**Kick-off: passive shoulder support exoskeleton**

Fitters, painters and vehicle repairers spend much of a shift with their arms at or above shoulder height, and their shoulders pay for it. We want a wearable, unpowered support that takes part of the arms' weight. It will sell from our catalogue to small workshops, about 100 a year, one unit shared by several people.

**Support.** At its strongest setting it takes 4 kg off each arm in forward reach. It can be turned down to 1.5 kg or less. Help should peak with the upper arm about level, and some should remain at 120 degrees of lift.

**Fit.** Wearers are 1.60 to 1.90 m tall, with upper arms 290 to 360 mm round. They change fit and support without tools.

**Movement.** Each arm swings from 25 degrees behind hanging to 125 degrees up, and through 100 degrees from the side round to the front. The wearer also has to bend and twist.

**Size and mass.** No more than 750 mm wide over everything with the arms down, for site doors and hatches. Mass 2.5 kg.

**Strength and life.** The support must bear 50 N where it holds each arm, and 15 N sideways at each shoulder, with the joints on their end stops. Allow for 1,000 lifts an arm in a shift, over five years.

**Environment.** Indoor and site work, with dust and sweat. Whatever touches the wearer must come off for washing with ordinary keys.

**Cost.** Parts for one unit should cost no more than 1,300 dollars at this volume.

We are a small machine shop with a sewing bench. There is no budget for mould tools, and we have no equipment for laminating composites. Specialist treatments can be sent out.

# The design

## What the arm asks for

The support holds the upper arm about 0.21 m from the shoulder hinge. Taking 4 kg there needs 39 N × 0.21 m = 8.2 N m. The 50 N load gives about 10.5 N m there, and up to 12 with the cuff fully extended, for which the lift stop is rated. Five years at 1,000 lifts a shift and 220 shifts a year is 1.1 million strokes, so the spring must be designed for endurance.

The reaction should go to the hips and bypass the spine. Each side therefore has a strut from a hip belt to the shoulder, and a light harness steadies it.

## Making the strut the spring

One choice is a rigid strut with a tension coil and a cord to a lever on the arm. At a lever radius of 82 mm the cord moves up to 2 × 82 = 164 mm. A coil that stretches by its own closed length would then be 328 mm long when drawn. The strut housing is 195 mm long, and the height slide already fills it.

Instead, the top of the strut is a leaf spring that curves over the shoulder, and the cord draws it like a bow. Lowering the arm loads the leaf, and raising the arm lets it spring back. One piece is both structure and energy store.

Glass-epoxy would suit the leaf, but we cannot laminate. It is spring steel, 45 × 2.5 mm, cut from hardened strip and rolled. With the arm down and the nut at a radius of 66 mm, the cord pulls an estimated 191 N and passes 159 mm from the leaf's crown. That is 30.4 N m on a section modulus of 45 × 2.5² / 6 = 46.9 mm³, or 650 MPa. At the strongest setting, with the arm forward, the leaf is drawn further, to about 900 MPa. The leaf is polished and sent out for shot peening, then painted against sweat. Slots lighten its clamped foot. The anchor has only one hole, so nobody can overdraw the leaf.

## Setting the help

Torque is cord tension times the cord's distance from the hinge. It is greatest near level, as the brief wants. For 8.2 N m at a radius of 82 mm the cord needs at least 100 N.

An M6 screw in the lever moves a nut between radii of 34 and 82 mm, 1 mm a turn. Its thread locks itself. A clip under the end plate ends the travel at the rated setting. The nut is nickel-plated 42CrMo4, because its post carries the cord's side pull.

## Keeping the cord off the lever

As the arm swings to the front, the anchor passes from the lever's outer side to its inner side. A cord tied straight to the nut would cross the lever and hub. A stiff aluminium guide therefore swings on the nut's post and carries the cord past the hub. Its eye is 104 mm from the post. The greatest radius plus the hub is 82 + 18 = 100 mm, so the eye lies beyond the hub at every setting.

The cord is bought 3 mm covered polyethylene with spliced eyes. The lower eye sits on a stainless thimble, which turns on a greased bronze post. Stainless on stainless could gall there. There is no wiring.

## Joints from hip to arm

**Hip.** A 14 mm ball in a nylon socket gives 20 degrees each way for bending. The stop is rated at 8.5 N m. On the 6.2 mm thread relief that is 363 MPa before preload, against a yield of about 900 for hardened 42CrMo4.

**Height.** Hip-to-shoulder height is about 0.29 of stature, so 300 mm of stature needs 87 mm. An aluminium bar slides 100 mm in the housing, with a sprung button in six holes.

**Swivel.** The drop link turns on two sealed 12 × 24 × 6 bearings. The cord tilts them with an estimated 28 N m. An 18 mm spacer puts their centres 24 mm apart, so each bears about 1,170 N against a static rating of 1,460. With the swivel fully forward and the arm low they reach about 1,400; 20 mm apart, they would reach 1,680. Side by side, 6 mm apart, they would bear over 4 kN. With only 4% left at 1,400, the load on the stops must be worked out too, and the spacer lengthened if need be.

**Lift.** The lever turns on a 10 mm pin in two greased acetal bushes, 9 mm between centres. A tilt of up to 12.4 N m puts 1.4 kN on each, or 20 MPa over 10 × 7 mm. That is high for sliding acetal: they need a filled bearing grade unless a wear test clears them. A hardened peg in an arc slot gives 30 degrees back and 140 up, with a polyurethane buffer at the top. Beside a plain leg the lever would leave a gap of 5 mm, which can pinch a finger. A land on the drop link's leg, 1.9 mm high, narrows it to 3.1 mm, too little for a fingertip, and still clears the cord nut by 1 mm.

**Arm.** A link hangs in the lever's fork and swings sideways. A sleeve with four holes, 10 mm apart, slides on it and carries a padded cuff, which tilts 15 degrees each way. The cuff's nylon shell is 6 mm thick at its boss and about 2 mm at its tips, where it should give.

## Staying inside 750 mm

The limit leaves 375 mm each side of the midline. The struts stand behind the back, and the lift hinge is about 252 mm out. The lever reaches forward and outward from there, and its knob ends at about 337 mm. At the strongest setting the cord nut's post stands out furthest, at about 344 mm.

## Making a hundred without moulds

Cap, hip plates, socket covers, sleeves and cuff shells are printed in PA12 powder. That allows hollows and handed shapes without tools. Loaded links are milled from 6061-T6, and small round parts are turned.

To hold the cost, one lever, one strut housing and one cord guide serve both sides. The lever is symmetric, the housing is tapped on both flanks, and the guide is turned over. Bearings, buckles, dowels, the dry-running bushes and the catch are bought. Cloth and webbing are cut and sewn on our own bench.

## Building, washing and a new cord

Belt and cuffs are sewn first. The lever is built up with its bushes, peg, catch, screw and nut, joined to the arm link, and hinged to the drop link. The bar goes into its housing, and leaf and cover are screwed over it. Cap and swivel pin go on the leaf's tip. The cord is spliced to length beforehand and slips onto its posts with the arm link raised. The balls go into their sockets last, and the harness is fitted.

For washing, two screws free each hip ball, one frees each shoulder strap from its cap, and one frees each cuff. The hip screws run in brass inserts that stay in the sewn plate. A cord comes off together with its guide, by one screw at each end.

## Check against the brief

- **4 kg in forward reach:** to be tested. The estimate reaches 45 N before friction and the device's own weight. Cuff, sleeve and arm link weigh about 2.5 N, which leaves 42.5 N against 39.2, so 3.3 N may go in friction. A leaf 40 mm wide, at the same stress, would reach only 40 N, and those parts alone weigh more than the 1 N to spare.
- **1.5 kg or less:** to be tested; about 13.5 N is estimated at the lowest setting, against 14.7.
- **Peak near level:** to be tested; estimated at about 80 to 90 degrees.
- **Help at 120 degrees:** to be tested. With the arm out to the side, the leaf is spent once the hinge has turned about 112 to 120 degrees. On its slanted axis, 112 degrees lift the arm to only about 100, but the leaf has sprung back 31 degrees by then and tips it up by some 27 more: 100 + 27 = 127. So a little pull should be left at 120, and in front about half the leaf's draw.
- **Stature:** the 100 mm of travel covers the 87, with 13 to spare. How the belt sits on the shortest and tallest wearers is to be tested.
- **Arms of 290 to 360 mm:** the straps still lap by about 135 mm on the largest. How the shell spreads is to be tested.
- **No tools:** met for fit, by buttons, buckles and hook tape. Turning the support knob by hand with the arm raised is to be tested; with it down it needs a 4 mm key.
- **Movement:** met upward, as 112 of the hinge's 140 degrees already give about 127. Backward: met as drawn. Its slanted 30 degrees bring a hanging arm to about 24 of the 25, and the arm link, which can swing 13 degrees further out, gives the rest. From side to front: to be tested. On its rear stop the swivel leaves the arm rising about 34 degrees outside straight ahead, and the arm link's sideways swing has to supply the rest. At radii above 70 mm the cord can touch the lever's tail, but only past 105 degrees of swivel with the arm low; the tail must be cut back there. Bending and twisting: to be tested; the hip balls tilt 20 degrees, and only the harness ends their turn.
- **Width:** met as drawn, at about 675 mm, or 690 at the strongest setting. The belt's 95 mm of slack between the hip balls could use up more than the 60 left, so it needs a stop.
- **Mass:** missed, at an estimated 2.96 kg. The two steel leaves weigh just over 0.6 kg. They cannot lose the 0.46 kg over, so we ask the buyer: may it weigh 2.96 kg, plus what the strap lock and the new catch add?
- **50 N at the arm, 15 N at the shoulder:** to be tested. With cuff and strut fully extended these loads give up to about 12 N m on the lift and swivel stops, 10 on the arm link's and 8.5 on the hip's, and the stops are rated for that. The lift peg bears 12 / 0.011 = 1,090 N, and is good for 28 N m. The swivel peg puts 12 / 0.018 = 670 N on 5 × 6 mm of the nylon cap, or 22 MPa, and 29 with the cord's own 3.4 N m; the nylon breaks at about 48. The arm link's ear bears 10 / 0.006 = 1,670 N, and beds in until its 10 mm edge is 0.6 mm wide. Each hip screw holds about 510 N, or 4 MPa round its insert. A load test must show whether the stops bear all this, and how far the polyurethane buffer gives under its 30 MPa.
- **Life:** to be tested. The peened leaf's endurance is assumed, so a fatigue test at the highest setting must come before release. Cord and bushes must run the same strokes, and the aluminium links' fatigue stress must be worked out.
- **Dust and sweat:** to be tested. Leaf and bearings are painted or sealed, but the lift and swivel pegs are bare bearing steel, and must be stainless.
- **Washing:** met, by eight screws with 2, 2.5 and 3 mm keys.
- **Cost:** served by printing instead of moulds, by shared left and right parts, and by bought joints, but not shown: the parts must be priced against the 1,300 dollars.

Two other weak spots could hurt someone, and must go. Below about 24 degrees of lift the cord has passed dead centre and holds an empty cuff down. Opened higher up without its catch set, the cuff springs up at an estimated 7.4 m/s. Its straps need a lock that opens only while the catch holds the lever, and keeps the catch in until they are closed. The catch must hold at any lift, not just with the arm hanging, or a wearer hurt or caught with an arm up could not get out. The knob is slimmer than the lever and passes the land 6.1 mm off, just where fingers turn it, so it can still pinch. Beyond the lever's end the land must stand 3 mm higher, which leaves 3.1 mm there too.

An arm drawn behind the body is pushed forward, by an estimated 2.4 N m at 15 degrees. This stays open: the push at 25 degrees must be worked out and put to the buyer.

## Strap lock, catch and higher land still to be drawn

The model that follows has no strap lock yet, its catch holds only a hanging arm, and its land is no higher beside the knob. All three hold up its release. The belt's stop, the cut-back lever tail and the stainless pegs are still to come too, and the mass waits for the buyer's answer.

design.py (build123d, millimetres) builds the pieces and their assembly, and ends with product, the parts list, where each made piece names the folder of its shop programs. Its other words: bodies: what moves as one, the first standing still; joins: how the copies of a body hold; joints: a tree, each at 0 in the pose drawn; stops: copies that meet at the end of a range; couples: gears, screws, belts and cables; springs: their two ends; cables: drawn only; order: each copy with the way it comes from, and how far; show: about six seconds of the product at work; stands: false if it is held, hung or bolted down; slings: cloth or cord fast to two bodies; limbs: a latch, tab or flap that bends as part of its piece; carries: the load of its use; yearly: how many are made in a year; spec: the ratings, loads, sizes and flows of such a product; tools: tool points with their payload. Part 1 of 3:

FILE: design.py
"""Passive shoulder support exoskeleton: two leaf springs on a hip belt, each drawn by a cord from a lever on the arm."""

import functools
import math

from build123d import *

# The wearer faces +y. Sizes are for the right side; the left side is its mirror image.

# Standard sizes, by thread
CORE = {3: 2.5, 4: 3.3, 5: 4.2, 6: 5, 8: 6.8}  # tap drills
CLEAR = {3: 3.4, 4: 4.5, 5: 5.5}
INSERT = {3: (4, 4), 4: (5, 8), 5: (6.4, 9.5)}  # hole and length of the heat-set inserts, whose knurls melt into the wall
WASHER = {3: (3.2, 7, 0.5), 4: (4.3, 12, 1), 5: (5.3, 10, 1)}  # ISO 7089, and for M4 the large ISO 7093: bore, outside, thickness
RELIEF = {8: (6.2, 2.65)}  # a thread's relief: diameter, width
BUTTON_HEAD = {3: (5.7, 1.65, 2), 4: (7.6, 2.2, 2.5), 5: (9.5, 2.75, 3)}  # ISO 7380: head, height, key
PEG_D, PEG_PRESS = 3, 0.02  # dowels, in reamed holes
PRINT_PLAY = 0.2  # at each face of a printed piece
KEY_DEPTH, KEY_DRILL = 3.5, 5.5  # broached hexagon sockets

# Cloth and buckles
WEB_T, PLY_T = 1.5, 4  # webbing; spacer fabric, and the foam that lines it at hips and cuffs
BELT_WEB, HARNESS_WEB = 38, 25
BUCKLE_BAR, BUCKLE_T, LOCK_BARS = 3, 6, 6  # bar diameter; frame thickness; a bar's distance from the lock's middle
LOOP_R = (BUCKLE_BAR + WEB_T) / 2

# Hip belt
HIP_X, HIP_Z = 125, 100
BALL_R, SOCKET_AT = 110, 30  # the ball stands off the belt's rear corner by this radius and angle
BELT_R, BELT_SIDE = 80, 55  # inside corner radius and straight flank
BELT_DROP = 7
HIP_PAD_H, HIP_PAD_FROM, HIP_PAD_CORNER = 84, 45, 24
HIP_BINDING_W, HIP_BINDING_T, HIP_BINDING_TURN = 8, 1, 68  # it follows the pad's edge round the corners, as far as the belt
BELT_LOCK_X = 50
BELT_BUCKLE_BARS, CHEST_BUCKLE_BARS, PLUG_BACK = 30, 22, 9
BELT_X = HIP_X - BALL_R * math.sin(math.radians(SOCKET_AT))
BELT_Y = BALL_R * math.cos(math.radians(SOCKET_AT))
BELT_OUT = BELT_R + 2 * PLY_T
BELT_Z = HIP_Z - BELT_DROP

# Hip ball and socket
BALL_D, HIP_SWING = 14, 20
NECK_D, NECK_BLEND, COLLAR_D, COLLAR_H, COLLAR_AF = 7, 1.5, 12, 3, 10
STUD_L, STUD_THREAD, STUD_THREAD_L = 20, 8, 12  # M8
STUD_TAP, STUD_DRILL = STUD_THREAD_L + 2, 45  # drilled on, to lighten the foot
PLATE_W, PLATE_H, PLATE_T = 64, 62, 3.5
SEAM_AT, SEAM_W, SEAM_T = 26, 2.5, 1.5  # thin tracks for the needle
SOCKET_W, SOCKET_TOP, SOCKET_BOTTOM, SOCKET_COVER_T = 36, 10, -19, 13  # the cover's thickness backs the mouth's rim
SOCKET_SCREWS = [(-12, 1), (12, 1)]  # into heat-set inserts, which stay in the plate when the belt is washed: 8.5 N m against the mouth puts about 510 N on each
SOCKET_PEGS, SOCKET_PEG_D = [(-10, -13), (10, -13)], 3
SOCKET_GRIP, SOCKET_BORE_L, SOCKET_WALL, SOCKET_FLARE = 7, 10, 12, 5
SOCKET_MIDDLE = Pos(0, (SOCKET_TOP + SOCKET_BOTTOM) / 2)
SOCKET_H = SOCKET_TOP - SOCKET_BOTTOM

# Height bar
YAW, FOOT_LEAN, KINK = 56, 9, 14
FOOT_L, FOOT_W, FOOT_T = 80, 18, 14  # length from the ball's centre
BAR_L, BAR_W, BAR_T, BAR_PLAY = 164, 14, 10, 0.2
BAR_OUT, BAR_TAPER, BAR_BLEND = 28, 4, 7
FOOT_SEAM, FOOT_SEAM_DEPTH = 3, 0.6  # under the kink, across the foot's back; foot and slide are one piece
HEIGHT_DOWN, HEIGHT_UP, HEIGHT_STEP = 20, 80, 20
BAR_PEG, BAR_PEG_D, BAR_PEG_L, BAR_PEG_OUT = 141, 6, 10, 2.3  # the stop that runs in the leaf's window
BAR_BUTTON = 150
BAR_POCKET, BAR_POCKET_W, BAR_POCKET_DEPTH = (14, 134), 10, 7  # toward the wearer

# Detent button, for height and cuff
NOSE_D, NOSE_L, BUTTON_D, BUTTON_L, BUTTON_BORE, BUTTON_POCKET = 4.8, 3, 5.9, 4.5, 3.4, 3
DETENT_HOLE, DETENT_BORE, DETENT_FLOOR = 5, 6, 8.7
DETENT_WALL, DETENT_DISH = 1.1, 14  # a fingertip in the dish presses the nose flush with the wall
NOSE_CONE, NOSE_RAMP = 1.2, 30  # then only the cone is left in the hole, and the sliding wall cams it down
SPRING_WIRE, SPRING_D, SPRING_COILS, SPRING_FREE = 0.35, 3.1, 7, 8.8
SPRING_L = DETENT_FLOOR - BUTTON_L + BUTTON_POCKET

# Strut
STRUT_W, STRUT_L, STRUT_CORNER = 30, 195, 5
HOUSING_FRONT, HOUSING_ROUND, CHANNEL_L, CHANNEL_CORNER = 8, 4, 188, 3.5
SADDLE_R = 2  # the edge over which the leaf bends
HOUSING_BACK = -(BAR_T + BAR_PLAY) / 2
DISH_DEPTH = HOUSING_FRONT + HOUSING_BACK - DETENT_WALL
COVER_T = 1.5
RAILS = (-11, 11)
STRUT_SCREWS = [(x, z) for z in (52, 182) for x in RAILS]
RAIL_POCKETS, RAIL_POCKET_W, RAIL_POCKET_DEPTH = [(12, 45), (73, 168)], 5, 10.5
STRUT_TAP, STRUT_DRILL = 9.6, 10.7
ANCHOR_Z = 66  # one hole only, so that the leaf cannot be overdrawn
HEIGHT_HOLES = [BAR_BUTTON - BAR_OUT - rise for rise in range(-HEIGHT_DOWN, HEIGHT_UP + 1, HEIGHT_STEP)]

# Leaf spring, as it stands with the arm down: there it has 650 MPa as set, and holds 8 J.
LEAF_W, LEAF_T = 45, 2.5
LEAF_FLARE, LEAF_FLARE_R = (170, 204), 50  # between these heights it widens from the housing's width
LEAF_TIP, LEAF_PAST = 36, 16  # flat before and beyond the swivel's axis
LEAF = [("run", 210), ("turn", 15, 110), ("run", 4), ("roll", 55, 120), ("run", 4), ("roll", 19, 175), ("run", LEAF_TIP + LEAF_PAST)]
LEAF_RELAX = 0.42  # the part of its curve that the free leaf loses
LEAF_PRELOAD = round(LEAF_RELAX * sum(step[1] for step in LEAF if step[0] == "roll"))
LEAF_OVERDRAW = 12  # so much further it is drawn at the highest setting, with the arm forward
LEAF_CORNERS = (0, 3)
LEAF_SLOTS, LEAF_SLOT_X, LEAF_SLOT_W = [(7, 45), (59, 165)], 9.25, 6.5  # they lighten the foot, where it does not bend
LEAF_Y = HOUSING_BACK - LEAF_T / 2
WINDOW_W = BAR_PEG_D + 0.6
WINDOW = (BAR_PEG - BAR_PEG_D / 2 - BAR_OUT - HEIGHT_UP, BAR_PEG + BAR_PEG_D / 2 - BAR_OUT + HEIGHT_DOWN)

# Cap and swivel; heights from the middle of the leaf
CAP_W, CAP_L, CAP_TOP, CAP_CORNER, CAP_EDGE, CAP_CROWN = 53, 42, 7.5, 9, 3, 150
CAP_AT = 4  # cap and screws stand ahead of the swivel's axis, on the side that the cord pulls off the leaf
CAP_SCREWS = [(-9, CAP_AT), (9, CAP_AT)]  # M5, 19 from the flange's heel, so that the faces stay shut
FLANGE_D, FLANGE_T, JOURNAL_STEP, JOURNAL_STEP_H = 30, 5, 14, 0.5
BEARING_BORE, BEARING_D, BEARING_W, BEARING_RIM, BEARING_RIM_T = 12, 24, 6, 26.5, 1.5  # flanged ball bearing F6901
INNER_RING_D, BEARING_PRESS, JOURNAL_D = 15.8, 0.02, 11.99  # the inner rings slide on, so that the link comes off with its clip
SPACER_BORE, SPACER_D, SPACER_L = 12.1, 15, 18  # it spreads the bearings against the cord's tilt
SWIVEL_BORE, SWIVEL_BORE_L = 6, 24
SWIVEL_CLIP = (9, 18.5, 1.1)  # DIN 6799: groove, outside, thickness
SWIVEL, SWIVEL_RANGE = 13, 130  # forward from the cap's outer side; with the arm down the cord holds it there, on its rear stop
FLANGE_BOTTOM = -LEAF_T / 2 - FLANGE_T
BEARINGS_TOP = FLANGE_BOTTOM - JOURNAL_STEP_H
BEARINGS_BOTTOM = BEARINGS_TOP - 2 * BEARING_W - SPACER_L
HUB_TOP, HUB_BOTTOM = BEARINGS_TOP - BEARING_RIM_T, BEARINGS_BOTTOM + BEARING_RIM_T
SWIVEL_GROOVE = BEARINGS_BOTTOM - SWIVEL_CLIP[2] - 0.2
SWIVEL_TIP = SWIVEL_GROOVE - 2
CAP_BOTTOM = HUB_TOP + 0.5

# Drop link
HUB_D, HUB_BLEND, KNEE_X, KNEE_Z, KNEE_OUT_R, KNEE_IN_R = 29, 6, 26, -19, 9, 2.8  # the inner radius ends short of the lower bearing's rim
LEG_L, LEG_W, LEG_T, LEG_SLANT = 110, 20, 6, 19
LEG_GUARD_L, LEG_GUARD_T = 105, 1.9  # a land toward the lever, up from the hinge: it keeps fingers out of the gap beside the lever, but not yet beside the knob, and clears the cord nut's flange by 1
HEEL_D, HEEL_BLEND, HEEL_FACE, HEEL_BACK = 36, 6, 7, -5.5  # its faces, from the middle of the leg
HEEL_FACE_ROUND, HEEL_BACK_ROUND, HEEL_RECESS = 1, 2, 10.5  # the recess takes the hinge screw's head
SWIVEL_PEG_R, SWIVEL_PEG_D, SWIVEL_PEG_L, SWIVEL_PEG_OUT, SWIVEL_PEG_HOLE = 18, 5, 14, 6.5, 8
HEEL_T = HEEL_FACE - HEEL_BACK

# Lifting hinge
HINGE_D, HINGE_PLAY, HINGE_SEAT, HINGE_HEAD_D, HINGE_HEAD_T = 10, 0.02, 7, 14, 2
HINGE_FLOAT = 0.3  # the lever's end play under the pin's head
HINGE_TAP, HINGE_DRILL, HINGE_KEY = 11, 13, 4
BUSH_D, BUSH_L, BUSH_FLANGE_T = 12, 7, 1  # the pin is greased
LIFT_DOWN, LIFT_UP = 30, 140
FAIRLEAD_D, FAIRLEAD_H, FAIRLEAD_R, FAIRLEAD_RIM = 28, 3.5, 8, 0.5  # the outer bush's flange is a dome under the cord guide, and hides the pin's head
FAIRLEAD_RECESS, FAIRLEAD_NOTCH = HINGE_HEAD_D + 0.5, 8.6
STOP_AT, STOP_R, STOP_SLOT_W, STOP_SLOT_DEPTH = 135, 11, 6.3, 7.5
STOP_PEG_D, STOP_PEG_L, STOP_PEG_SUNK = 6, 22, 2  # bears 28 N m, over twice the rated load
BUFFER_ARC, BUFFER_W, BUFFER_T = 100, 6.5, 6  # fills the slot beyond the peg's travel, with room to swell; it stops a loose cuff

# The stub beside the hinge is the sleeve of an index plunger. Out of its rest position, its pin rides on the heel's rim,
# and drops by itself into the window as the arm comes down; the wearer sets it so before opening a cuff.
PARK_AT, PARK_R, STUB_D, STUB_IN, STUB_OUT = 210, 14.5, 8, 15, 25
STUB_SEAT = STUB_D + 0.03  # the plain sleeve is set in with retaining compound
PARK_PIN, PARK_STROKE, PARK_KNOB_D, PARK_KNOB_L = 4, 5, 10, 8
PARK_SWING, PARK_WINDOW_W, PARK_WINDOW_DEPTH = 10, 4.4, 4.5  # it catches within so many degrees of the hanging pose

# Lever; angles forward from the drop link's leg
# With the arm down the cord has passed dead centre and its guide lies on the stub: it holds an empty cuff down, until that is raised by hand
LEVER_AT, TAIL_AT = 86, 20
LEVER_L, LEVER_W, LEVER_T, LEVER_BLEND, TAIL_W = 90, 22, 16, 7, 26
LEVER_HUB_D, LEVER_ROUND = HEEL_D, 4
SLOT_W, SLOT_FROM, SLOT_EDGE = 10, 26, 0.3
KNUCKLE_Z = -39
END_PLATE_T, SPIGOT_W, SPIGOT_L = 4, SLOT_W - 0.1, 2  # the spigot locates the plate; the clip under it ends the nut's travel at the rated assistance
END_SCREWS, END_TAP, END_DRILL = [(0, -8), (0, 8)], 7.5, 9
LEAD_D, LEAD_PITCH, LEAD_FROM = 6, 1, 23  # M6
LEAD_CLIP = (4, 9, 0.7)  # DIN 6799: groove, outside, thickness
LEAD_FLOAT = 0.3  # end play between clip and spigot; the drawn cord seats the knob on the end plate
LEAD_BORE, KNOB_D, KNOB_L, KNOB_KEY = 6.1, 10, 9, 4
LEVER_X = HEEL_FACE + BUSH_FLANGE_T + LEVER_T / 2
LEAD_CLIP_AT = LEVER_L - SPIGOT_L - LEAD_CLIP[2] - LEAD_FLOAT
KNOB_AT = LEVER_L + END_PLATE_T
KNOB_TOP, LEAD_GROOVE = KNOB_AT + KNOB_L, (LEAD_CLIP_AT, LEAD_CLIP_AT + LEAD_CLIP[2] + 0.05)
LEAD_TO = LEAD_GROOVE[1]
HINGE_PIN_L = HINGE_SEAT + LEVER_T + 2 * BUSH_FLANGE_T + HINGE_FLOAT
HINGE_SHANK, HINGE_TOP = HINGE_D - HINGE_PLAY, HINGE_PIN_L + HINGE_HEAD_T

# Cord: a polyethylene core in a braided cover, bedded in under load, with a locked splice at each end.
# It helps most with the arm near the horizontal; the knob sets its radius on the lever, and so the assistance.
CORD_D, CORD_R, CORD_X = 3, 66, 19  # thickness; radius on the lever as set; plane, from the lever's middle
SPLICE_D, SPLICE_L = 6, 45  # the lower splice, under a sleeve
THROAT_D, THROAT_L = 4, 20  # the upper splice; both tails are buried to the cord's middle
THIMBLE_BORE, THIMBLE_ROOT, THIMBLE_D, THIMBLE_W, GROOVE_R, GROOVE_FLARE = 7, 10, 16, 7, 2, 25
EYE_R = (THIMBLE_ROOT + CORD_D) / 2
POST_D, POST_L = THIMBLE_BORE - 0.1, THIMBLE_W + 0.2  # post, foot and washer are greased
ANCHOR_FOOT_D, ANCHOR_FOOT_T, ANCHOR_BORE = 12, 1.5, 4.2
ANCHOR_L = ANCHOR_FOOT_T + POST_L

# Cord guide: a stiff link that swings on the nut's post, in two bushes like the knuckle's. At every setting its eye lies beyond the hub,
# so that the cord passes clear of lever, stub and heel when the swivel brings the anchor to the lever's inner side.
# The cord's eye hangs in its rounded hole
GUIDE_L, GUIDE_T, GUIDE_BLEND, GUIDE_HOLE, GUIDE_EYE_D = 104, 6, 7, 4, 11
GUIDE_BORE, GUIDE_D, GUIDE_H = 10, 15, 14
GUIDE_ROOT, GUIDE_NECK = 10, 6  # from its root it tapers to this depth; it is deeper than a plain rod, for the cord's side pull
GUIDE_KNEE, GUIDE_CRANK, GUIDE_PAD = 52, 14, 8  # it is cranked round the stub, so that it leaves a hanging arm free, and runs straight again before the eye
GUIDE_FLOAT = 0.4  # end play under the washer
GUIDE_RAISED, GUIDE_SWING = 60, 150  # the cord turns it so far off the stub with the arm level, and at most
GUIDE_POST_D, GUIDE_POST_L, POST_FILLET, POST_TAP, POST_DRILL = 8 - HINGE_PLAY, GUIDE_H + 2 * BUSH_FLANGE_T + GUIDE_FLOAT, 0.5, 8.5, 10
EYE_AT = (GUIDE_HOLE + THIMBLE_ROOT) / 2  # the middle of the cord's eye, from that of the hole

# Cord nut: a greased steel slider, whose flanges take the cord's tilt off the thread
NUT_W, NUT_L, NUT_PLAY, PEDESTAL_D = SLOT_W - 0.1, 18, 0.1, 11
NUT_FLANGE_W, NUT_FLANGE_L, NUT_FLANGE_T, NUT_CORNER = 16, 20, 2, 3
NUT_MIDDLE = (NUT_L - NUT_W) / 2  # from the post toward the hinge
NUT_FACE = LEVER_T / 2 + NUT_PLAY
NUT_END = NUT_FACE + NUT_FLANGE_T
POST_TOP = CORD_X + GUIDE_POST_L / 2
CORD_R_MIN, CORD_R_MAX = SLOT_FROM + 2 * NUT_MIDDLE, LEAD_CLIP_AT - NUT_W / 2

# Knuckle and arm link
SPREAD = 42  # the arm link stands out of the lever's plane
SPREAD_OUT, SPREAD_IN = 55, 35  # it swings outward as the arm goes back, and inward as it rises in front, so that the lever stays in line with the cord
# A hardened pin is fast in the link, and turns in a dry-running bush in each cheek of the fork. These stand 17.7 apart: 10 N m puts 565 N, or 11 MPa, on each
KNUCKLE_PIN, KNUCKLE_BUSH_D, KNUCKLE_BUSH_L, KNUCKLE_FLANGE_D = 8, 10, 6.5, 15
FORK_FLOOR, LINK_HEAD_R, LINK_EAR = 8.5, 8.2, 6
LINK_W, LINK_L, LINK_BUTTON, LINK_PEG, LINK_PEG_L = 10, 120, 83, 103, 12
FORK_W = LINK_W + 2 * BUSH_FLANGE_T + 0.2

# Sleeve and cuff
SLEEVE_W, SLEEVE_FROM, SLEEVE_TO, SLEEVE_ROUND = 17, 43, 134, 3
SLEEVE_IN, SLEEVE_OUT, SLEEVE_STEP = 10, 20, 10
TROUGH_W = 10  # the fingertip's room along the row of holes
PIVOT_AT, PIVOT_D, PIVOT_LUG_D, PIVOT_LUG_T, PIVOT_FLANGE_D, PIVOT_FLANGE_T = 148, 8, 26, 10, 15, 2
TILT, TILT_LUG_R, TILT_LUG_W, TILT_LUG_H, TILT_LUG_ARC = 15, 8.3, 4.5, 4, 20
CUFF_X, CUFF_Z, CUFF_LEAN = 73, 8, 10
CUFF_R, CUFF_L, CUFF_GAP, BINDING_W = 45, 100, 3, 10
CUFF_OPENING = 135
SHELL_T, SHELL_OFF = 3, 3  # its outside is off centre toward the boss: 6 thick there, where 50 N gives 6 MPa, and 2 at the tips
SHELL_H, SHELL_TIP_H, SHELL_WRAP = 76, 48, 105
SHELL_R = CUFF_R + 2 * PLY_T
CUFF_COVER_W, CUFF_COVER_T, CUFF_COVER_HOLE = CUFF_L - 2 * BINDING_W, 1, 28
STRAP_CLEAR, TONGUE_TO, HOOK_TO, RAMP_R = 18, 230, 25, 10  # angles from the boss; the straps lap by 200 as drawn, and by 100 on an arm of 380 round
PIVOT_FACE = -SLEEVE_W / 2 - PRINT_PLAY
PIVOT_L = PIVOT_LUG_T + 2 * PRINT_PLAY
PIVOT_BORE, PIVOT_TOP = 5.2, PIVOT_L + PIVOT_FLANGE_T

# Harness
PAD_X, PAD_Y, PAD_Z, PAD_W, PAD_CORNER = 110, 14, 480, 64, 28
BLADE_AT, BLADE_R, BLADE_L = 32, 40, 48  # the slope over the shoulder blade
RIDGE, RIDGE_R, CHEST_R = 73, 16, 110
FRONT_SLANT = 9
PATCH_T, PATCH_TOP_W, PATCH_BOTTOM_W, PATCH_WRAP = 1, 38, 60, 50
BACK_STRAP_X, CROSS_LOCK_X = 114, -38
TAIL_SLANT, TAIL_TUCK = 16, 4
SPARE_WEB = HEIGHT_UP + 40  # a suspender lets out with the strut, and keeps an end to pull on
STRAP_SCREW, STRAP_END, STRAP_HOLE, CAP_TAB_W = (-7.5, -28), 9, 4, 13  # where the leaf strap is screwed under the cap
CHEST_BUCKLE_X = -70


def sin(degrees):
    return math.sin(math.radians(degrees))


def cos(degrees):
    return math.cos(math.radians(degrees))


def tan(degrees):
    return math.tan(math.radians(degrees))


# Bands: leaf, pads and webbing. X lies across a band, Y through it, Z along it.
# Steps: ("run", length), ("turn", degrees, radius) toward +X, ("roll", degrees, radius, skew) toward +Y; radii to the middle.


def stride(kind, size, radius=0, skew=0):
    """From the start of one step to its end."""
    if kind == "run":
        return Pos(0, 0, size)
    r = math.copysign(radius, size)
    if kind == "turn":
        return Pos(r, 0, 0) * Rot(0, size, 0) * Pos(-r, 0, 0)
    return Rot(0, -skew, 0) * Pos(r * math.radians(size) * tan(skew), r, 0) * Rot(-size, 0, 0) * Pos(0, -r, 0) * Rot(0, skew, 0)


def walk(steps):
    """From the start of a band to the end of these steps."""
    place = Location()
    for step in steps:
        place *= stride(*step)
    return place


def band(width, thick, steps, corners=(0, 0)):
    """A strip of even width and thickness; corners rounds its first and its last end."""
    half = width / 2
    slants = [0, *(half * tan(step[3]) if len(step) > 3 else 0 for step in steps), 0]
    with BuildPart() as part:
        for k, (kind, size, *bend) in enumerate(steps):
            place = walk(steps[:k])
            before, slant, after = slants[k : k + 3]
            if kind == "run":
                with BuildSketch(Plane(place * Plane.XZ.location)) as face:
                    Polygon((-half, -before), (half, before), (half, size + after), (-half, size - after), align=None)
                    if k == 0 and corners[0]:
                        fillet(face.vertices().sort_by(Axis.Y)[:2], corners[0])
                    if k == len(steps) - 1 and corners[1]:
                        fillet(face.vertices().sort_by(Axis.Y)[-2:], corners[1])
                extrude(amount=thick / 2, both=True)
            elif slant:
                for share in range(5):
                    with BuildSketch(Plane(place * stride(kind, size * share / 4, *bend) * Rot(0, -bend[1], 0))):
                        Rectangle(width / cos(bend[1]), thick)
                loft()
            else:
                r = math.copysign(bend[0], size)
                axis = Axis((r, 0, 0), (0, r, 0)) if kind == "turn" else Axis((0, r, 0), (-r, 0, 0))
                with BuildSketch(Plane(place)):
                    Rectangle(width, thick)
                revolve(axis=axis.located(place), revolution_arc=abs(size))
    return part.part


def loop(tail):
    """Webbing round a buckle's bar, and back on itself."""
    return [("roll", 197, LOOP_R), ("run", 8), ("roll", -17, LOOP_R), ("run", tail)]


def flank(radius):
    """Round one hip, from the back to the front."""
    return [("roll", -90, radius), ("run", BELT_SIDE), ("roll", -90, radius)]


def ring(radius, degrees):
    """A band round the cuff, with a short flat at each end."""
    return [("run", 1), ("roll", -degrees, radius), ("run", 1)]


LOOP = loop(8)
LOOP_IN = LOOP[::-1]
HIP_LINER_MID, HIP_PAD_MID, BELT_MID = BELT_R + PLY_T / 2, BELT_OUT - PLY_T / 2, BELT_OUT + WEB_T / 2
HIP_PAD, HIP_LINER = ([("run", BELT_X - HIP_PAD_FROM), *flank(radius), ("run", BELT_X - HIP_PAD_FROM)] for radius in (HIP_PAD_MID, HIP_LINER_MID))
HIP_BINDING_MID, HIP_BINDING_RUN = BELT_OUT + HIP_BINDING_T / 2, ("run", BELT_X - HIP_PAD_FROM - HIP_PAD_CORNER)
PAD_END, PAD_EDGE = [("run", 1), ("turn", -HIP_BINDING_TURN, HIP_PAD_CORNER - HIP_BINDING_W / 2)], [HIP_BINDING_RUN, *flank(HIP_BINDING_MID), HIP_BINDING_RUN]
HIP_BINDING = [*PAD_END, *PAD_EDGE, *PAD_END[::-1]]
ROUND_HIP = [*flank(BELT_MID), ("run", BELT_X - BELT_BUCKLE_BARS)]
SHORT_BELT = [*LOOP_IN, ("run", BELT_X - BELT_LOCK_X - LOCK_BARS), *ROUND_HIP, *LOOP]
BELT_SLACK = loop(95)[::-1]  # sets the hip balls' spacing
LOOP_END = walk(loop(0)).position
GIRTH_R = BELT_MID + LOOP_END.Y
GIRTH_SLACK = [*loop(BELT_X - BELT_BUCKLE_BARS + LOOP_END.Z), ("roll", 90, GIRTH_R), ("run", (BELT_SIDE + HARNESS_WEB) / 2)]  # sets the girth
LONG_BELT = [*BELT_SLACK, ("run", BELT_X + BELT_LOCK_X - LOCK_BARS), *ROUND_HIP, *GIRTH_SLACK]
BELT_TAIL = [("run", HIP_Z + 10 - LOOP_R - WEB_T / 2), *LOOP]

BLADE = [("run", 32), ("roll", -BLADE_AT, BLADE_R)]
OVER = [*BLADE, ("run", BLADE_L), ("roll", -RIDGE, RIDGE_R)]
FRONT_Y = BELT_Y + BELT_SIDE + BELT_OUT - WEB_T - PLY_T / 2
COLLAR_BONE = (FRONT_Y - PAD_Y + walk(OVER).position.Y - CHEST_R * (1 + cos(BLADE_AT + RIDGE))) / sin(BLADE_AT + RIDGE)
TO_CHEST = [*OVER, ("run", COLLAR_BONE), ("roll", BLADE_AT + RIDGE - 180, CHEST_R)]
SHOULDER_PAD = [*TO_CHEST, ("run", 36), ("turn", FRONT_SLANT, 100), ("run", 60)]
ON_PAD = (PLY_T + WEB_T) / 2
TO_BACK_LOCK = [("run", 20), ("roll", -BLADE_AT, BLADE_R + ON_PAD), ("run", 20)]
BACK_TAB = [*TO_BACK_LOCK, *LOOP]
TO_BELT = [("run", 10), ("roll", -5.5, 30), ("run", 155), ("roll", 41, LOOP_R, 82.5), ("run", 214)]
RIGHT_SLACK = [("run", 62), ("turn", TAIL_SLANT, 60), ("run", 90), ("turn", -TAIL_SLANT, 60), ("roll", TAIL_TUCK, 30), *LOOP_IN]  # clear of the leaf's edge
LEFT_SLACK = [*loop(2), ("roll", TAIL_TUCK, 30), ("run", SPARE_WEB)][::-1]  # tucked in between strap and strut
RIGHT_BACK_STRAP, LEFT_BACK_STRAP = [*RIGHT_SLACK, *TO_BELT], [*LEFT_SLACK, *TO_BELT]
LEAF_STRAP = [("run", 40), ("roll", 38, 3, 62), ("run", 43), ("roll", -8, 3), ("run", 14 + STRAP_END)]
CROSS_FIXED = [("run", PAD_X + CROSS_LOCK_X - LOCK_BARS + 4), *LOOP]
CROSS_FREE = [("run", PAD_X - CROSS_LOCK_X - LOCK_BARS + 4), *loop(120)]
CHEST_STRAP = [("run", PAD_X + 15 - CHEST_BUCKLE_X - CHEST_BUCKLE_BARS), *loop(50)]
LOCK_STRAP = [("run", 46), *LOOP]
FRONT_SLACK = loop(SPARE_WEB)[::-1]
FRONT_STRAP = [*FRONT_SLACK, ("run", 228)]
PATCH_R = RIDGE_R + ON_PAD + (WEB_T + PATCH_T) / 2
PATCH_CORNERS = [(-PATCH_TOP_W / 2, 0), (-PATCH_TOP_W / 2, -BLADE_L), (PATCH_BOTTOM_W - PATCH_TOP_W / 2, -BLADE_L), (PATCH_TOP_W / 2, 0)]
PATCH_TOP = [("roll", -PATCH_WRAP, PATCH_R), ("run", 3)]
CUFF_LINER, CUFF_PAD, BINDING = (ring(radius, 360 - 2 * CUFF_GAP) for radius in (CUFF_R + PLY_T / 2, SHELL_R - PLY_T / 2, SHELL_R + WEB_T / 2))
CUFF_COVER = ring(SHELL_R + SHELL_T + CUFF_COVER_T / 2, 360 - 2 * CUFF_GAP)
STRAP_R = SHELL_R + SHELL_T + CUFF_COVER_T + WEB_T / 2
PILE_STRAP = ring(STRAP_R, TONGUE_TO - STRAP_CLEAR)
RAMP_AT = math.degrees(math.acos((STRAP_R - RAMP_R) / (STRAP_R + WEB_T - RAMP_R)))
HOOK_STRAP = [
    ("run", 1), ("roll", TONGUE_TO + RAMP_AT + STRAP_CLEAR - 360, STRAP_R), ("run", (STRAP_R - RAMP_R) * tan(RAMP_AT)), ("roll", -RAMP_AT, RAMP_R), ("roll", HOOK_TO - TONGUE_TO, STRAP_R + WEB_T), ("run", 1),
]

# The chain of places, from the hip to the cuff
ALONG_X, ALONG_Y = Rot(0, 90, 0), Rot(-90, 0, 0)  # turn a piece's z that way
BACK_X, BACK_Y, FLIP = Rot(0, -90, 0), Rot(90, 0, 0), Rot(180, 0, 0)
HALF_TURN = Rot(0, 0, 180)
SOCKET = Pos(HIP_X, 0, HIP_Z) * Rot(0, 0, SOCKET_AT)
SEAT = Rot(0, FOOT_LEAN, 0)
FOOT = Pos(HIP_X, 0, HIP_Z) * Rot(0, 0, -YAW) * Rot(-FOOT_LEAN, 0, 0)
KINKED = Pos(0, 0, FOOT_L) * Rot(KINK, 0, 0)
FOOT_END = KINKED.inverse() * Pos(0, 0, STUD_L)
FOOT_SEAM_AT = (KINKED.inverse() * Pos(0, FOOT_SEAM_DEPTH - FOOT_T / 2, FOOT_L - FOOT_SEAM)).position
BAR = FOOT * KINKED
STRUT = BAR * Pos(0, 0, BAR_OUT)
LEAF_ROOT = STRUT * Pos(0, LEAF_Y, 0)
LEAF_MIDDLE = walk(LEAF[:3]) * stride("roll", 40, LEAF[3][2])  # the elastic centre of its free length
BOW = LEAF_ROOT * LEAF_MIDDLE
LEAF_END = walk(LEAF) * Pos(0, 0, -LEAF_PAST) * BACK_Y
HEAD = LEAF_ROOT * LEAF_END
DROP = HEAD * Rot(0, 0, SWIVEL)
HEEL = Pos(KNEE_X, 0, KNEE_Z) * Rot(0, LEG_SLANT, 0) * Pos(0, 0, -LEG_L)
HINGE = DROP * HEEL
ROCKER = HINGE * Pos(LEVER_X, 0, 0) * Rot(-TAIL_AT, 0, 0)
BEAM = Rot(TAIL_AT - LEVER_AT, 0, 0)
LEVER = ROCKER * BEAM
STOP_PEG = Rot(TAIL_AT - STOP_AT, 0, 0) * Pos(0, 0, STOP_R)
STUB = Rot(TAIL_AT - PARK_AT, 0, 0) * Pos(0, 0, PARK_R)
KNUCKLE = ROCKER * Pos(0, 0, KNUCKLE_Z)
ARM = KNUCKLE * Rot(0, -SPREAD, 0)
PIVOT = ARM * Pos(0, 0, -PIVOT_AT)
CUFF_CENTRE = Rot(0, -CUFF_LEAN, 0) * Pos(-CUFF_X, 0, -CUFF_Z)
CUFF = PIVOT * CUFF_CENTRE
HEIGHT_DETENT = BAR * Pos(0, -HOUSING_BACK, BAR_BUTTON) * ALONG_Y
CUFF_DETENT = ARM * Pos(0, -LINK_W / 2 - PRINT_PLAY, -LINK_BUTTON) * BACK_Y
NUT = LEVER * Pos(0, 0, CORD_R) * ALONG_X
FLANK = STRUT * Pos(STRUT_W / 2, 0, ANCHOR_Z) * ALONG_X
POST_ENDS = (NUT * Pos(0, 0, POST_TOP), FLANK * Pos(0, 0, ANCHOR_L))
UPPER_POST, LOWER_EYE = NUT * Pos(0, 0, CORD_X), POST_ENDS[1] * Pos(0, 0, -POST_L / 2)
ANCHOR, REST = (LEVER.inverse() * LOWER_EYE).position, (BEAM.inverse() * STUB).position  # anchor and stub, as the lever sees them
GUIDE_LEAN = math.degrees(math.atan2(GUIDE_CRANK, GUIDE_L - GUIDE_PAD - GUIDE_KNEE))  # of the flank that lies on the stub
REST_OFF = (GUIDE_L - GUIDE_PAD) * sin(GUIDE_LEAN) - (GUIDE_T * cos(GUIDE_LEAN) + STUB_D) / 2  # the stub from the post, square to that flank
GUIDE_AT = math.degrees(math.atan2(REST.Y, CORD_R - REST.Z) + math.asin(REST_OFF / math.hypot(REST.Y, CORD_R - REST.Z))) - GUIDE_LEAN
EYE_SKEW = math.degrees(math.atan2(ANCHOR.X - CORD_X, math.hypot(ANCHOR.Y, CORD_R - ANCHOR.Z) - GUIDE_L))
GUIDE = UPPER_POST * Rot(0, 0, GUIDE_AT - 90)
UPPER_EYE = GUIDE * Pos(0, GUIDE_L, 0) * Rot(EYE_SKEW, 0, 0)
GUIDE_FACES = [GUIDE * face * Pos(0, 0, GUIDE_H / 2) for face in (Location(), FLIP)]
DEAD_LIFT = round(math.degrees(math.atan2(ANCHOR.Y, -ANCHOR.Z)))  # below this lift the cord holds the arm link down; above it, it helps

AT_BACK = Location(Plane((0, BELT_Y, BELT_Z), x_dir=(0, 0, 1), z_dir=(1, 0, 0)))  # heading right, along the belt's back
PAD = Pos(PAD_X, PAD_Y, PAD_Z) * HALF_TURN
ON_BLADE = PAD * walk(BLADE) * Pos(0, ON_PAD, 0)
CROSS = ON_BLADE * Pos(0, 0, BLADE_L - HARNESS_WEB / 2)
ON_CHEST = PAD * walk(TO_CHEST) * Pos(0, ON_PAD, 18)
FRONT_LOCK = PAD * walk(SHOULDER_PAD) * Pos(0, ON_PAD, 16 + LOCK_BARS)
SOCKET_FACE = SOCKET * SEAT * Plane.XZ.location
COVER = STRUT * Plane.XZ.offset(LEAF_T - HOUSING_BACK).location
BEARINGS = (DROP * Pos(0, 0, BEARINGS_TOP), DROP * Pos(0, 0, BEARINGS_BOTTOM) * FLIP)
PLUNGER = ROCKER * STUB * Pos(LEVER_T / 2, 0, 0) * ALONG_X
PEG_ARC = 2 * math.degrees(math.asin(STOP_PEG_D / 2 / STOP_R))
BUFFER = HINGE * Rot(LIFT_UP - STOP_AT + (PEG_ARC + BUFFER_ARC) / 2, 0, 0) * Pos(HEEL_FACE - STOP_SLOT_DEPTH, 0, 0)
CUFF_BOSS = PIVOT * Pos(PIVOT_FACE, 0, 0) * ALONG_X
BOSS_Z = CUFF_Z + (CUFF_X - SHELL_R - SHELL_T - SHELL_OFF) * tan(CUFF_LEAN)  # where the boss leaves the shell
PATCH = ON_BLADE * Pos((PATCH_TOP_W - PAD_W) / 2, (WEB_T + PATCH_T) / 2, BLADE_L)
BACK_TAB_TOP = ON_BLADE * Pos(PAD_X - BACK_STRAP_X, 0, BACK_TAB[0][1]) * Rot(0, 180, 0)
BACK_LOCK = BACK_TAB_TOP * walk(TO_BACK_LOCK) * Pos(0, 0, LOCK_BARS)
LEAF_STRAP_ROOT = CROSS * Pos(-5, 0, 0) * BACK_X
CROSS_ROOT = CROSS * Pos(-4, 0, 0) * ALONG_X
CAP_TAB = HEAD * Pos(*STRAP_SCREW, FLANGE_BOTTOM) * FLIP
BELT_BUCKLE = AT_BACK * Pos(0, -BELT_SIDE - BELT_MID, 0) * HALF_TURN
CHEST_BUCKLE = ON_CHEST * ALONG_X * Pos(0, 0, PAD_X - CHEST_BUCKLE_X)
TO_BAR = Pos(0, 0, -LOCK_STRAP[0][1])


def left(place):
    """The same place on the left side, for a piece that is mirrored or symmetric across its YZ plane."""
    plane = Plane(place)
    over = lambda v: Vector(-v.X, v.Y, v.Z)
    return Location(Plane(over(plane.origin), x_dir=-over(plane.x_dir), z_dir=over(plane.z_dir)))


def both(piece, *places):
    """Copies on the right side, then on the left."""
    return [place * piece for place in places] + [left(place) * piece for place in places]


def on_cuff(angle, radius, z=0, off=0):
    """Where a ring starts, at that angle from the cuff's outer side; it runs on by way of the rear."""
    return CUFF * Pos(off, 0, 0) * Rot(0, 0, angle) * Location(Plane((radius, 1, z), x_dir=(0, 0, -1), z_dir=(0, -1, 0)))


def hip_bindings():
    """Two places on each pad: from its rear end along one edge, and from its front end along the other."""
    upper, lower = (AT_BACK * Pos(edge * (HIP_PAD_H - HIP_BINDING_W) / 2, HIP_BINDING_MID, HIP_PAD_FROM + HIP_PAD_CORNER) for edge in (1, -1))
    back = walk(PAD_EDGE) * Rot(0, 180, 0)
    return [place * walk(PAD_END).inverse() for place in (upper, lower * back, left(lower), left(upper * back))]


def turned(*corners):
    """A solid of revolution about z through these corners, (diameter, z)."""
    with BuildPart() as part:
        with BuildSketch(Plane.XZ):
            Polygon(*[(d / 2, z) for d, z in corners], align=None)
        revolve(axis=Axis.Z)
    return part.part


UP = (Align.CENTER, Align.CENTER, Align.MIN)
DOWN = (Align.CENTER, Align.CENTER, Align.MAX)


def drill_point(d):
    return d / 2 / tan(59)


def drilled(d, depth):
    """The room of a blind hole that goes down from z = 0, with its drill's point."""
    return turned((0, 0), (d, 0), (d, -depth), (0, -depth - drill_point(d)))


def tapped(d, depth, core_depth):
    """The same, with a thread."""
    return turned((0, 0), (d, 0), (d, -depth), (CORE[d], -depth), (CORE[d], -core_depth), (0, -core_depth - drill_point(CORE[d])))


def key_socket(size):
    """The room of a hexagon socket that goes down from z = 0, with room for the broach's chips."""
    with BuildPart() as socket:
        with BuildSketch():
            RegularPolygon(size / 2, 6, major_radius=False)
        extrude(amount=-KEY_DEPTH)
        add(drilled(size, KEY_DRILL))
    return socket.part


# Hip


def socket_room():
    """The ball's seat, and the mouth that ends its swing."""
    wide = lambda z: 2 * (z * tan(HIP_SWING) + NECK_D / 2 / cos(HIP_SWING))
    with BuildPart() as room:
        Sphere(BALL_D / 2 + PRINT_PLAY, rotation=(0, 0, 90))
        add(turned((0, 0), (wide(0), 0), (wide(STUD_L), STUD_L), (0, STUD_L)), rotation=(0, 0, 90))
    return room.part

@functools.cache
def make_right_hip_plate():
    """Sewn to the pad, over the belt; it carries the inner half of the socket."""
    reach = BALL_R - BELT_OUT
    seat = Plane(SEAT * Plane.XZ.location)
    with BuildPart() as plate:
        with BuildSketch(Plane.XZ):
            with Locations((0, -BELT_DROP)):
                RectangleRounded(PLATE_W, PLATE_H, 10)
        extrude(amount=-2 * reach)
        with Locations((0, BALL_R, 0)):
            Cylinder(BELT_OUT + PLATE_T, 2 * PLATE_H, rotation=(0, 0, 90), mode=Mode.INTERSECT)
        for depth, grow in ((0, 0), (reach, 2 * SOCKET_FLARE)):
            with BuildSketch(seat.offset(-depth)):
                with Locations(SOCKET_MIDDLE):
                    RectangleRounded(SOCKET_W + grow, SOCKET_H + 0.6 * grow, 5)
        loft()
        with Locations((0, BALL_R, -BELT_DROP)):
            Cylinder(BELT_OUT, 2 * PLATE_H, rotation=(0, 0, 90), mode=Mode.SUBTRACT)
            Cylinder(BELT_OUT + WEB_T + PRINT_PLAY, BELT_WEB + 2, rotation=(0, 0, 90), mode=Mode.SUBTRACT)
        with BuildSketch(*[Plane.XY.offset(side * SEAM_AT - BELT_DROP) for side in (-1, 1)]):
            with Locations((0, BALL_R)):
                Circle(BELT_OUT + PLATE_T + 1)
                Circle(BELT_OUT + SEAM_T, mode=Mode.SUBTRACT)
        extrude(amount=SEAM_W / 2, both=True, mode=Mode.SUBTRACT)
        with BuildSketch(seat.offset(-SOCKET_WALL)):
            with Locations(SOCKET_MIDDLE):
                RectangleRounded(SOCKET_W - 2, SOCKET_H - 4, 3)  # hollow from behind
        extrude(amount=-reach, mode=Mode.SUBTRACT)
        add(SEAT * socket_room(), mode=Mode.SUBTRACT)
        with Locations(seat):
            with Locations(*SOCKET_SCREWS):
                Hole(INSERT[4][0] / 2, SOCKET_BORE_L)
            with Locations(*SOCKET_PEGS):
                Hole(SOCKET_PEG_D / 2 + PRINT_PLAY, 3)
    return plate.part


def make_left_hip_plate():
    return mirror(make_right_hip_plate(), Plane.YZ)


def make_socket_cover():
    with BuildPart() as cover:
        with BuildSketch(Plane.XZ):
            with Locations(SOCKET_MIDDLE):
                RectangleRounded(SOCKET_W, SOCKET_H, 5)
        extrude(amount=SOCKET_COVER_T)
        fillet(cover.faces().sort_by(Axis.Y)[0].edges(), 1.5)
        add(socket_room(), mode=Mode.SUBTRACT)
        with Locations(Plane.XZ.offset(SOCKET_COVER_T)):
            with Locations(*SOCKET_SCREWS):
                CounterBoreHole(CLEAR[4] / 2, 4.1, SOCKET_COVER_T - SOCKET_GRIP)
        with BuildSketch(Plane.XZ):
            with Locations(*SOCKET_PEGS):
                Circle(SOCKET_PEG_D / 2)
        extrude(amount=-2.5, taper=5)
    return cover.part


def make_ball_stud():
    """The ball's centre is the origin; the thread points up."""
    tip, collar = STUD_L + STUD_THREAD_L, STUD_L - COLLAR_H
    relief_d, relief_w = RELIEF[STUD_THREAD]
    with BuildPart() as stud:
        with BuildSketch(Plane.XZ) as section:
            Circle(BALL_D / 2)
            split(bisect_by=Plane.YZ)
            Polygon(
                (0, 0), (NECK_D / 2, 0), (NECK_D / 2, collar), (COLLAR_D / 2, collar), (COLLAR_D / 2, STUD_L), (relief_d / 2, STUD_L), (relief_d / 2, STUD_L + relief_w),
                (STUD_THREAD / 2, STUD_L + relief_w), (STUD_THREAD / 2, tip - 1), (STUD_THREAD / 2 - 1, tip), (0, tip), align=None,
            )
            fillet([v for v in section.vertices() if abs(v.X - NECK_D / 2) < 0.01 and 0 < v.Y < STUD_L], NECK_BLEND)
        revolve(axis=Axis.Z)
        with Locations(*[(0, side * (COLLAR_AF + COLLAR_D) / 2, STUD_L) for side in (-1, 1)]):
            Box(COLLAR_D, COLLAR_D, COLLAR_H + 1, align=DOWN, mode=Mode.SUBTRACT)
    return stud.part


# Strut


def upright_slot(low, high, width, x=0):
    with BuildSketch() as slot:
        with Locations((x, (low + high) / 2)):
            SlotOverall(high - low, width, rotation=90)
    return slot.sketch


def bar_side():
    """Foot and slide, seen from the side."""
    ends = [(FOOT_END * Pos(0, side * FOOT_T / 2, 0)).position for side in (-1, 1)]
    back, front = ([(end.Y, end.Z), (end.Y - end.Z * tan(KINK), 0), (side * BAR_T / 2, BAR_TAPER), (side * BAR_T / 2, BAR_L)] for side, end in zip((-1, 1), ends))
    with BuildSketch() as side:
        Polygon(*front, *back[::-1], align=None)
        fillet(side.vertices().filter_by_position(Axis.Y, 1, BAR_TAPER + 1), BAR_BLEND)
        corners = side.vertices().sort_by(Axis.Y)
        chamfer(corners[:2] + corners[-2:], 1)
    return side.sketch


def make_height_bar():
    """The origin is at the kink: the slide above it, the foot below."""
    with BuildPart() as bar:
        with BuildSketch(Plane.YZ):
            add(bar_side())
        extrude(amount=FOOT_W / 2, both=True)
        with Locations(*[(side * (BAR_W + FOOT_W) / 2, 0, 0) for side in (-1, 1)]):
            Box(FOOT_W, 2 * FOOT_T, BAR_L, align=UP, mode=Mode.SUBTRACT)
        with Locations(Pos(0, 0, BAR_PEG) * ALONG_Y):
            Hole((BAR_PEG_D - PEG_PRESS) / 2, BAR_T)
        with Locations(Pos(0, -HOUSING_BACK, BAR_BUTTON) * ALONG_Y):
            Hole(DETENT_BORE / 2, DETENT_FLOOR)
        with BuildSketch(Plane.XZ.offset(-BAR_T / 2)):
            add(upright_slot(*BAR_POCKET, BAR_POCKET_W))
        extrude(amount=BAR_POCKET_DEPTH, mode=Mode.SUBTRACT)
        with Locations(Pos(FOOT_SEAM_AT) * Rot(45, 0, 0)):
            Box(2 * FOOT_W, FOOT_SEAM, FOOT_SEAM, align=(Align.CENTER, Align.MAX, Align.MIN), mode=Mode.SUBTRACT)
        add(FOOT_END * FLIP * tapped(STUD_THREAD, STUD_TAP, STUD_DRILL), mode=Mode.SUBTRACT)
    return bar.part


def housing_outline():
    with BuildSketch() as outline:
        Rectangle(STRUT_W, STRUT_L, align=(Align.CENTER, Align.MIN))
        fillet(outline.vertices().sort_by(Axis.Y)[:2], STRUT_CORNER)
    return outline.sketch


def housing_channel():
    with BuildSketch() as channel:
        Rectangle(BAR_W + BAR_PLAY, CHANNEL_L, align=(Align.CENTER, Align.MIN))
        fillet(channel.vertices().sort_by(Axis.Y)[-2:], CHANNEL_CORNER)
    return channel.sketch


def make_strut_housing():
    """A channel for the height bar, closed at the back by the leaf. Both flanks are tapped, so that it serves on either side."""
    with BuildPart() as housing:
        with BuildSketch(Plane.XZ.offset(-HOUSING_BACK)):
            add(housing_outline())
        extrude(amount=HOUSING_BACK - HOUSING_FRONT)
        fillet(housing.faces().sort_by(Axis.Y)[-1].edges().sort_by(Axis.Z)[:-1], HOUSING_ROUND)
        fillet(housing.faces().sort_by(Axis.Y)[0].edges().sort_by(Axis.Z)[-1], SADDLE_R)
        with BuildSketch(Plane.XZ.offset(-HOUSING_BACK)):
            add(housing_channel())
        extrude(amount=2 * HOUSING_BACK, mode=Mode.SUBTRACT)
        with BuildSketch(Plane.XZ.offset(-HOUSING_BACK)):
            add([upright_slot(*ends, RAIL_POCKET_W, x) for ends in RAIL_POCKETS for x in RAILS])
        extrude(amount=-RAIL_POCKET_DEPTH, mode=Mode.SUBTRACT)
        with Locations(*[Pos(0, HOUSING_FRONT, z) * ALONG_Y for z in HEIGHT_HOLES]):
            CounterBoreHole(DETENT_HOLE / 2, DETENT_DISH / 2, DISH_DEPTH, HOUSING_FRONT)
        with Locations(Plane.XZ.offset(-HOUSING_BACK)):
            with Locations(*STRUT_SCREWS):
                add(tapped(4, STRUT_TAP, STRUT_DRILL), mode=Mode.SUBTRACT)
        with Locations(Pos(0, 0, ANCHOR_Z) * ALONG_X):
            Hole(4 / 2, STRUT_W)
    return housing.part


def make_strut_cover():
    with BuildPart() as cover:
        with BuildSketch():
            with Locations((0, STRUT_L / 2)):
                RectangleRounded(STRUT_W, STRUT_L, STRUT_CORNER)
            with Locations(*STRUT_SCREWS):
                Circle(CLEAR[4] / 2, mode=Mode.SUBTRACT)
        extrude(amount=COVER_T)
    return cover.part


def leaf_foot():
    """Its straight part, with the stop window, the slots and the screw holes."""
    flank = [(STRUT_W / 2, 0), (STRUT_W / 2, LEAF_FLARE[0]), (LEAF_W / 2, LEAF_FLARE[1]), (LEAF_W / 2, LEAF[0][1])]
    with BuildSketch() as foot:
        Polygon(*flank, *[(-x, z) for x, z in flank[::-1]], align=None)
        fillet(foot.vertices().filter_by_position(Axis.Y, *LEAF_FLARE), LEAF_FLARE_R)
        fillet(foot.vertices().sort_by(Axis.Y)[:2], STRUT_CORNER)
        add(upright_slot(*WINDOW, WINDOW_W), mode=Mode.SUBTRACT)
        add([upright_slot(*ends, LEAF_SLOT_W, side * LEAF_SLOT_X) for ends in LEAF_SLOTS for side in (-1, 1)], mode=Mode.SUBTRACT)
        with Locations(*STRUT_SCREWS):
            Circle(CLEAR[4] / 2, mode=Mode.SUBTRACT)
    return foot.sketch


@functools.cache
def make_right_leaf():
    """The origin is at its elastic centre; the tip lies toward +z."""
    root = LEAF_MIDDLE.inverse()
    with BuildPart() as leaf:
        with BuildSketch(Plane(root * Plane.XZ.location)):
            add(leaf_foot())
        extrude(amount=LEAF_T / 2, both=True)
        add(root * walk(LEAF[:1]) * band(LEAF_W, LEAF_T, LEAF[1:], LEAF_CORNERS))
        with Locations(root * LEAF_END):
            with Locations(*CAP_SCREWS):
                Hole(CLEAR[5] / 2, LEAF_T)
    return leaf.part


def make_left_leaf():
    return mirror(make_right_leaf(), Plane.YZ)


BUTTON_CORNERS = [(0, -BUTTON_L), (BUTTON_D, -BUTTON_L), (BUTTON_D, 0), (NOSE_D, 0), (NOSE_D, NOSE_L - NOSE_CONE), (NOSE_D - 2 * NOSE_CONE / tan(NOSE_RAMP), NOSE_L), (0, NOSE_L)]


def make_button():
    """Its shoulder is at z = 0, its nose above."""
    with BuildPart() as button:
        add(turned(*BUTTON_CORNERS))
        with Locations((0, 0, -BUTTON_L)):
            Cylinder(BUTTON_BORE / 2, BUTTON_POCKET, align=UP, mode=Mode.SUBTRACT)
    return button.part


def make_button_spring():
    with BuildPart() as spring:
        with BuildSketch():
            Circle(SPRING_D / 2)
            Circle(SPRING_D / 2 - SPRING_WIRE, mode=Mode.SUBTRACT)
        extrude(amount=SPRING_L)
    return spring.part


ANCHOR_POST_CORNERS = [
    (ANCHOR_BORE, 0), (ANCHOR_FOOT_D - 0.6, 0), (ANCHOR_FOOT_D, 0.3), (ANCHOR_FOOT_D, ANCHOR_FOOT_T), (POST_D, ANCHOR_FOOT_T), (POST_D, ANCHOR_L - 0.3), (POST_D - 0.6, ANCHOR_L), (ANCHOR_BORE, ANCHOR_L),
]


def make_anchor_post():
    """The bronze journal on which the stainless thimble turns at every stroke."""
    return turned(*ANCHOR_POST_CORNERS)


def make_thimble():
    """The cord's eye is spliced into its round, flared groove; it turns on its post, so that the cord itself never rubs there."""
    centre = THIMBLE_ROOT / 2 + GROOVE_R
    with BuildPart() as thimble:
        with BuildSketch(Plane.XZ):
            with Locations((THIMBLE_BORE / 2, 0)):
                Rectangle((THIMBLE_D - THIMBLE_BORE) / 2, THIMBLE_W, align=(Align.MIN, Align.CENTER))
            with BuildSketch(mode=Mode.SUBTRACT) as groove:
                apex, mouth = centre - GROOVE_R / sin(GROOVE_FLARE), THIMBLE_D
                Polygon((apex, 0), *[(mouth, side * (mouth - apex) * tan(GROOVE_FLARE)) for side in (-1, 1)], align=None)
                fillet(groove.vertices().sort_by(Axis.X)[0], GROOVE_R)
        revolve(axis=Axis.Z)
    return thimble.part


# Swivel


@functools.cache
def make_right_cap():
    """Slides over the leaf's tip, is caught by the two screw heads, and centres the swivel pin's flange. The ends of the arc underneath stop the swivel."""
    with BuildPart() as cap:
        with BuildSketch(Plane.XY.offset(CAP_BOTTOM)):
            with Locations((0, CAP_AT)):
                RectangleRounded(CAP_W, CAP_L, CAP_CORNER)
        extrude(amount=CAP_TOP - CAP_BOTTOM + 1)
        with Locations((0, CAP_AT, CAP_TOP - CAP_CROWN)):
            Sphere(CAP_CROWN, rotation=(0, 90, 0), mode=Mode.INTERSECT)
        fillet(cap.faces().sort_by(Axis.Z)[-1].edges(), CAP_EDGE)
        with Locations((STRAP_SCREW[0], CAP_AT - CAP_L / 2, FLANGE_BOTTOM)):
            Box(CAP_W - CAP_CORNER, 2 * STRAP_END, FLANGE_T, align=DOWN, mode=Mode.SUBTRACT)  # room for the strap's end
        with BuildSketch(Plane.XY.offset(FLANGE_BOTTOM)):
            with Locations((STRAP_SCREW[0], STRAP_SCREW[1] + CAP_TAB_W / 2)):
                SlotCenterToCenter(CAP_TAB_W, CAP_TAB_W, rotation=90)
            with Locations(STRAP_SCREW):
                Circle(INSERT[3][0] / 2, mode=Mode.SUBTRACT)
        extrude(amount=FLANGE_T - PRINT_PLAY)
        with Locations((0, LEAF_PAST + PRINT_PLAY, 0)):
            Box(LEAF_W + 2 * PRINT_PLAY, CAP_L, LEAF_T + 2 * PRINT_PLAY, align=(Align.CENTER, Align.MAX, Align.CENTER), mode=Mode.SUBTRACT)
        with BuildSketch(Plane.XY.offset(-LEAF_T / 2)):
            Circle(FLANGE_D / 2 + 2 * PRINT_PLAY)
            add(arc_slot(SWIVEL_PEG_R, SWIVEL_PEG_D + 2 * PRINT_PLAY, SWIVEL_RANGE / 2, SWIVEL_PEG_D), rotation=SWIVEL + SWIVEL_RANGE / 2 - 90)
        extrude(amount=HUB_TOP, mode=Mode.SUBTRACT)
        with Locations(*CAP_SCREWS):
            Cylinder(WASHER[5][1] / 2 + PRINT_PLAY, CAP_TOP, align=UP, mode=Mode.SUBTRACT)
    return cap.part


def make_left_cap():
    return mirror(make_right_cap(), Plane.YZ)


SWIVEL_PIN_CORNERS = [
    (0, -LEAF_T / 2), (FLANGE_D - 1, -LEAF_T / 2), (FLANGE_D, -LEAF_T / 2 - 0.5), (FLANGE_D, FLANGE_BOTTOM + 0.5), (FLANGE_D - 1, FLANGE_BOTTOM), (JOURNAL_STEP, FLANGE_BOTTOM),
    (JOURNAL_STEP, BEARINGS_TOP), (JOURNAL_D, BEARINGS_TOP), (JOURNAL_D, BEARINGS_BOTTOM), (SWIVEL_CLIP[0], BEARINGS_BOTTOM), (SWIVEL_CLIP[0], SWIVEL_GROOVE),
    (JOURNAL_D, SWIVEL_GROOVE), (JOURNAL_D, SWIVEL_TIP + 0.5), (JOURNAL_D - 1, SWIVEL_TIP), (0, SWIVEL_TIP),
]


def make_swivel_pin():
    with BuildPart() as pin:
        add(turned(*SWIVEL_PIN_CORNERS))
        with Locations(Pos(0, 0, SWIVEL_TIP) * FLIP):
            add(drilled(SWIVEL_BORE, SWIVEL_BORE_L), mode=Mode.SUBTRACT)
        with Locations(*CAP_SCREWS):
            Hole(5 / 2, -FLANGE_BOTTOM)
    return pin.part


def make_bearing_spacer():
    with BuildPart() as spacer:
        with BuildSketch():
            Circle(SPACER_D / 2)
            Circle(SPACER_BORE / 2, mode=Mode.SUBTRACT)
        extrude(amount=SPACER_L)
    return spacer.part


def leg_face(offset, z):
    """The point at that height on a face of the leg, in the drop link's side view."""
    return KNEE_X + offset / cos(LEG_SLANT) + (z - KNEE_Z) * tan(LEG_SLANT), z


def arc_slot(radius, width, swing, peg):
    """A slot about +Y in which a peg swings so far each way."""
    half = swing - math.degrees((width - peg) / 2 / radius)
    with BuildSketch() as slot:
        with BuildLine() as track:
            CenterArc((0, 0), radius, 90 - half, 2 * half)
        SlotArc(track.line.edge(), width)
    return slot.sketch


def lift_slot():
    """The stop peg's way, and beyond its upper end the buffer's seat."""
    swing = (LIFT_DOWN + LIFT_UP + BUFFER_ARC) / 2
    return Rot(0, 0, swing - LIFT_DOWN - STOP_AT) * arc_slot(STOP_R, STOP_SLOT_W, swing, STOP_PEG_D)


def park_window():
    return Rot(0, 0, -PARK_AT) * arc_slot(PARK_R, PARK_WINDOW_W, PARK_SWING, PARK_PIN)


def buffer_outline():
    return arc_slot(STOP_R, BUFFER_W, (BUFFER_ARC - PEG_ARC) / 2, STOP_PEG_D)


def make_lift_buffer():
    """It stands on z = 0, about the hinge's axis. The sheet is polyurethane rubber of 95 Shore A."""
    with BuildPart() as buffer:
        extrude(buffer_outline(), amount=BUFFER_T)
    return buffer.part


def drop_link_side(crook_r=KNEE_IN_R):
    """Arm, knee and leg, from the swivel's axis to the hinge's."""
    knee, crook = leg_face(LEG_T / 2, HUB_TOP), leg_face(-LEG_T / 2, HUB_BOTTOM)
    ends = [(HEEL * Pos(x, 0, 0)).position for x in (-LEG_T / 2, LEG_T / 2)]
    with BuildSketch() as side:
        Polygon((0, HUB_TOP), (0, HUB_BOTTOM), crook, *[(p.X, p.Z) for p in ends], knee, align=None)
        fillet(side.vertices().sort_by_distance((*knee, 0))[0], KNEE_OUT_R)
        fillet(side.vertices().sort_by_distance((*crook, 0))[0], crook_r)
    return side.sketch
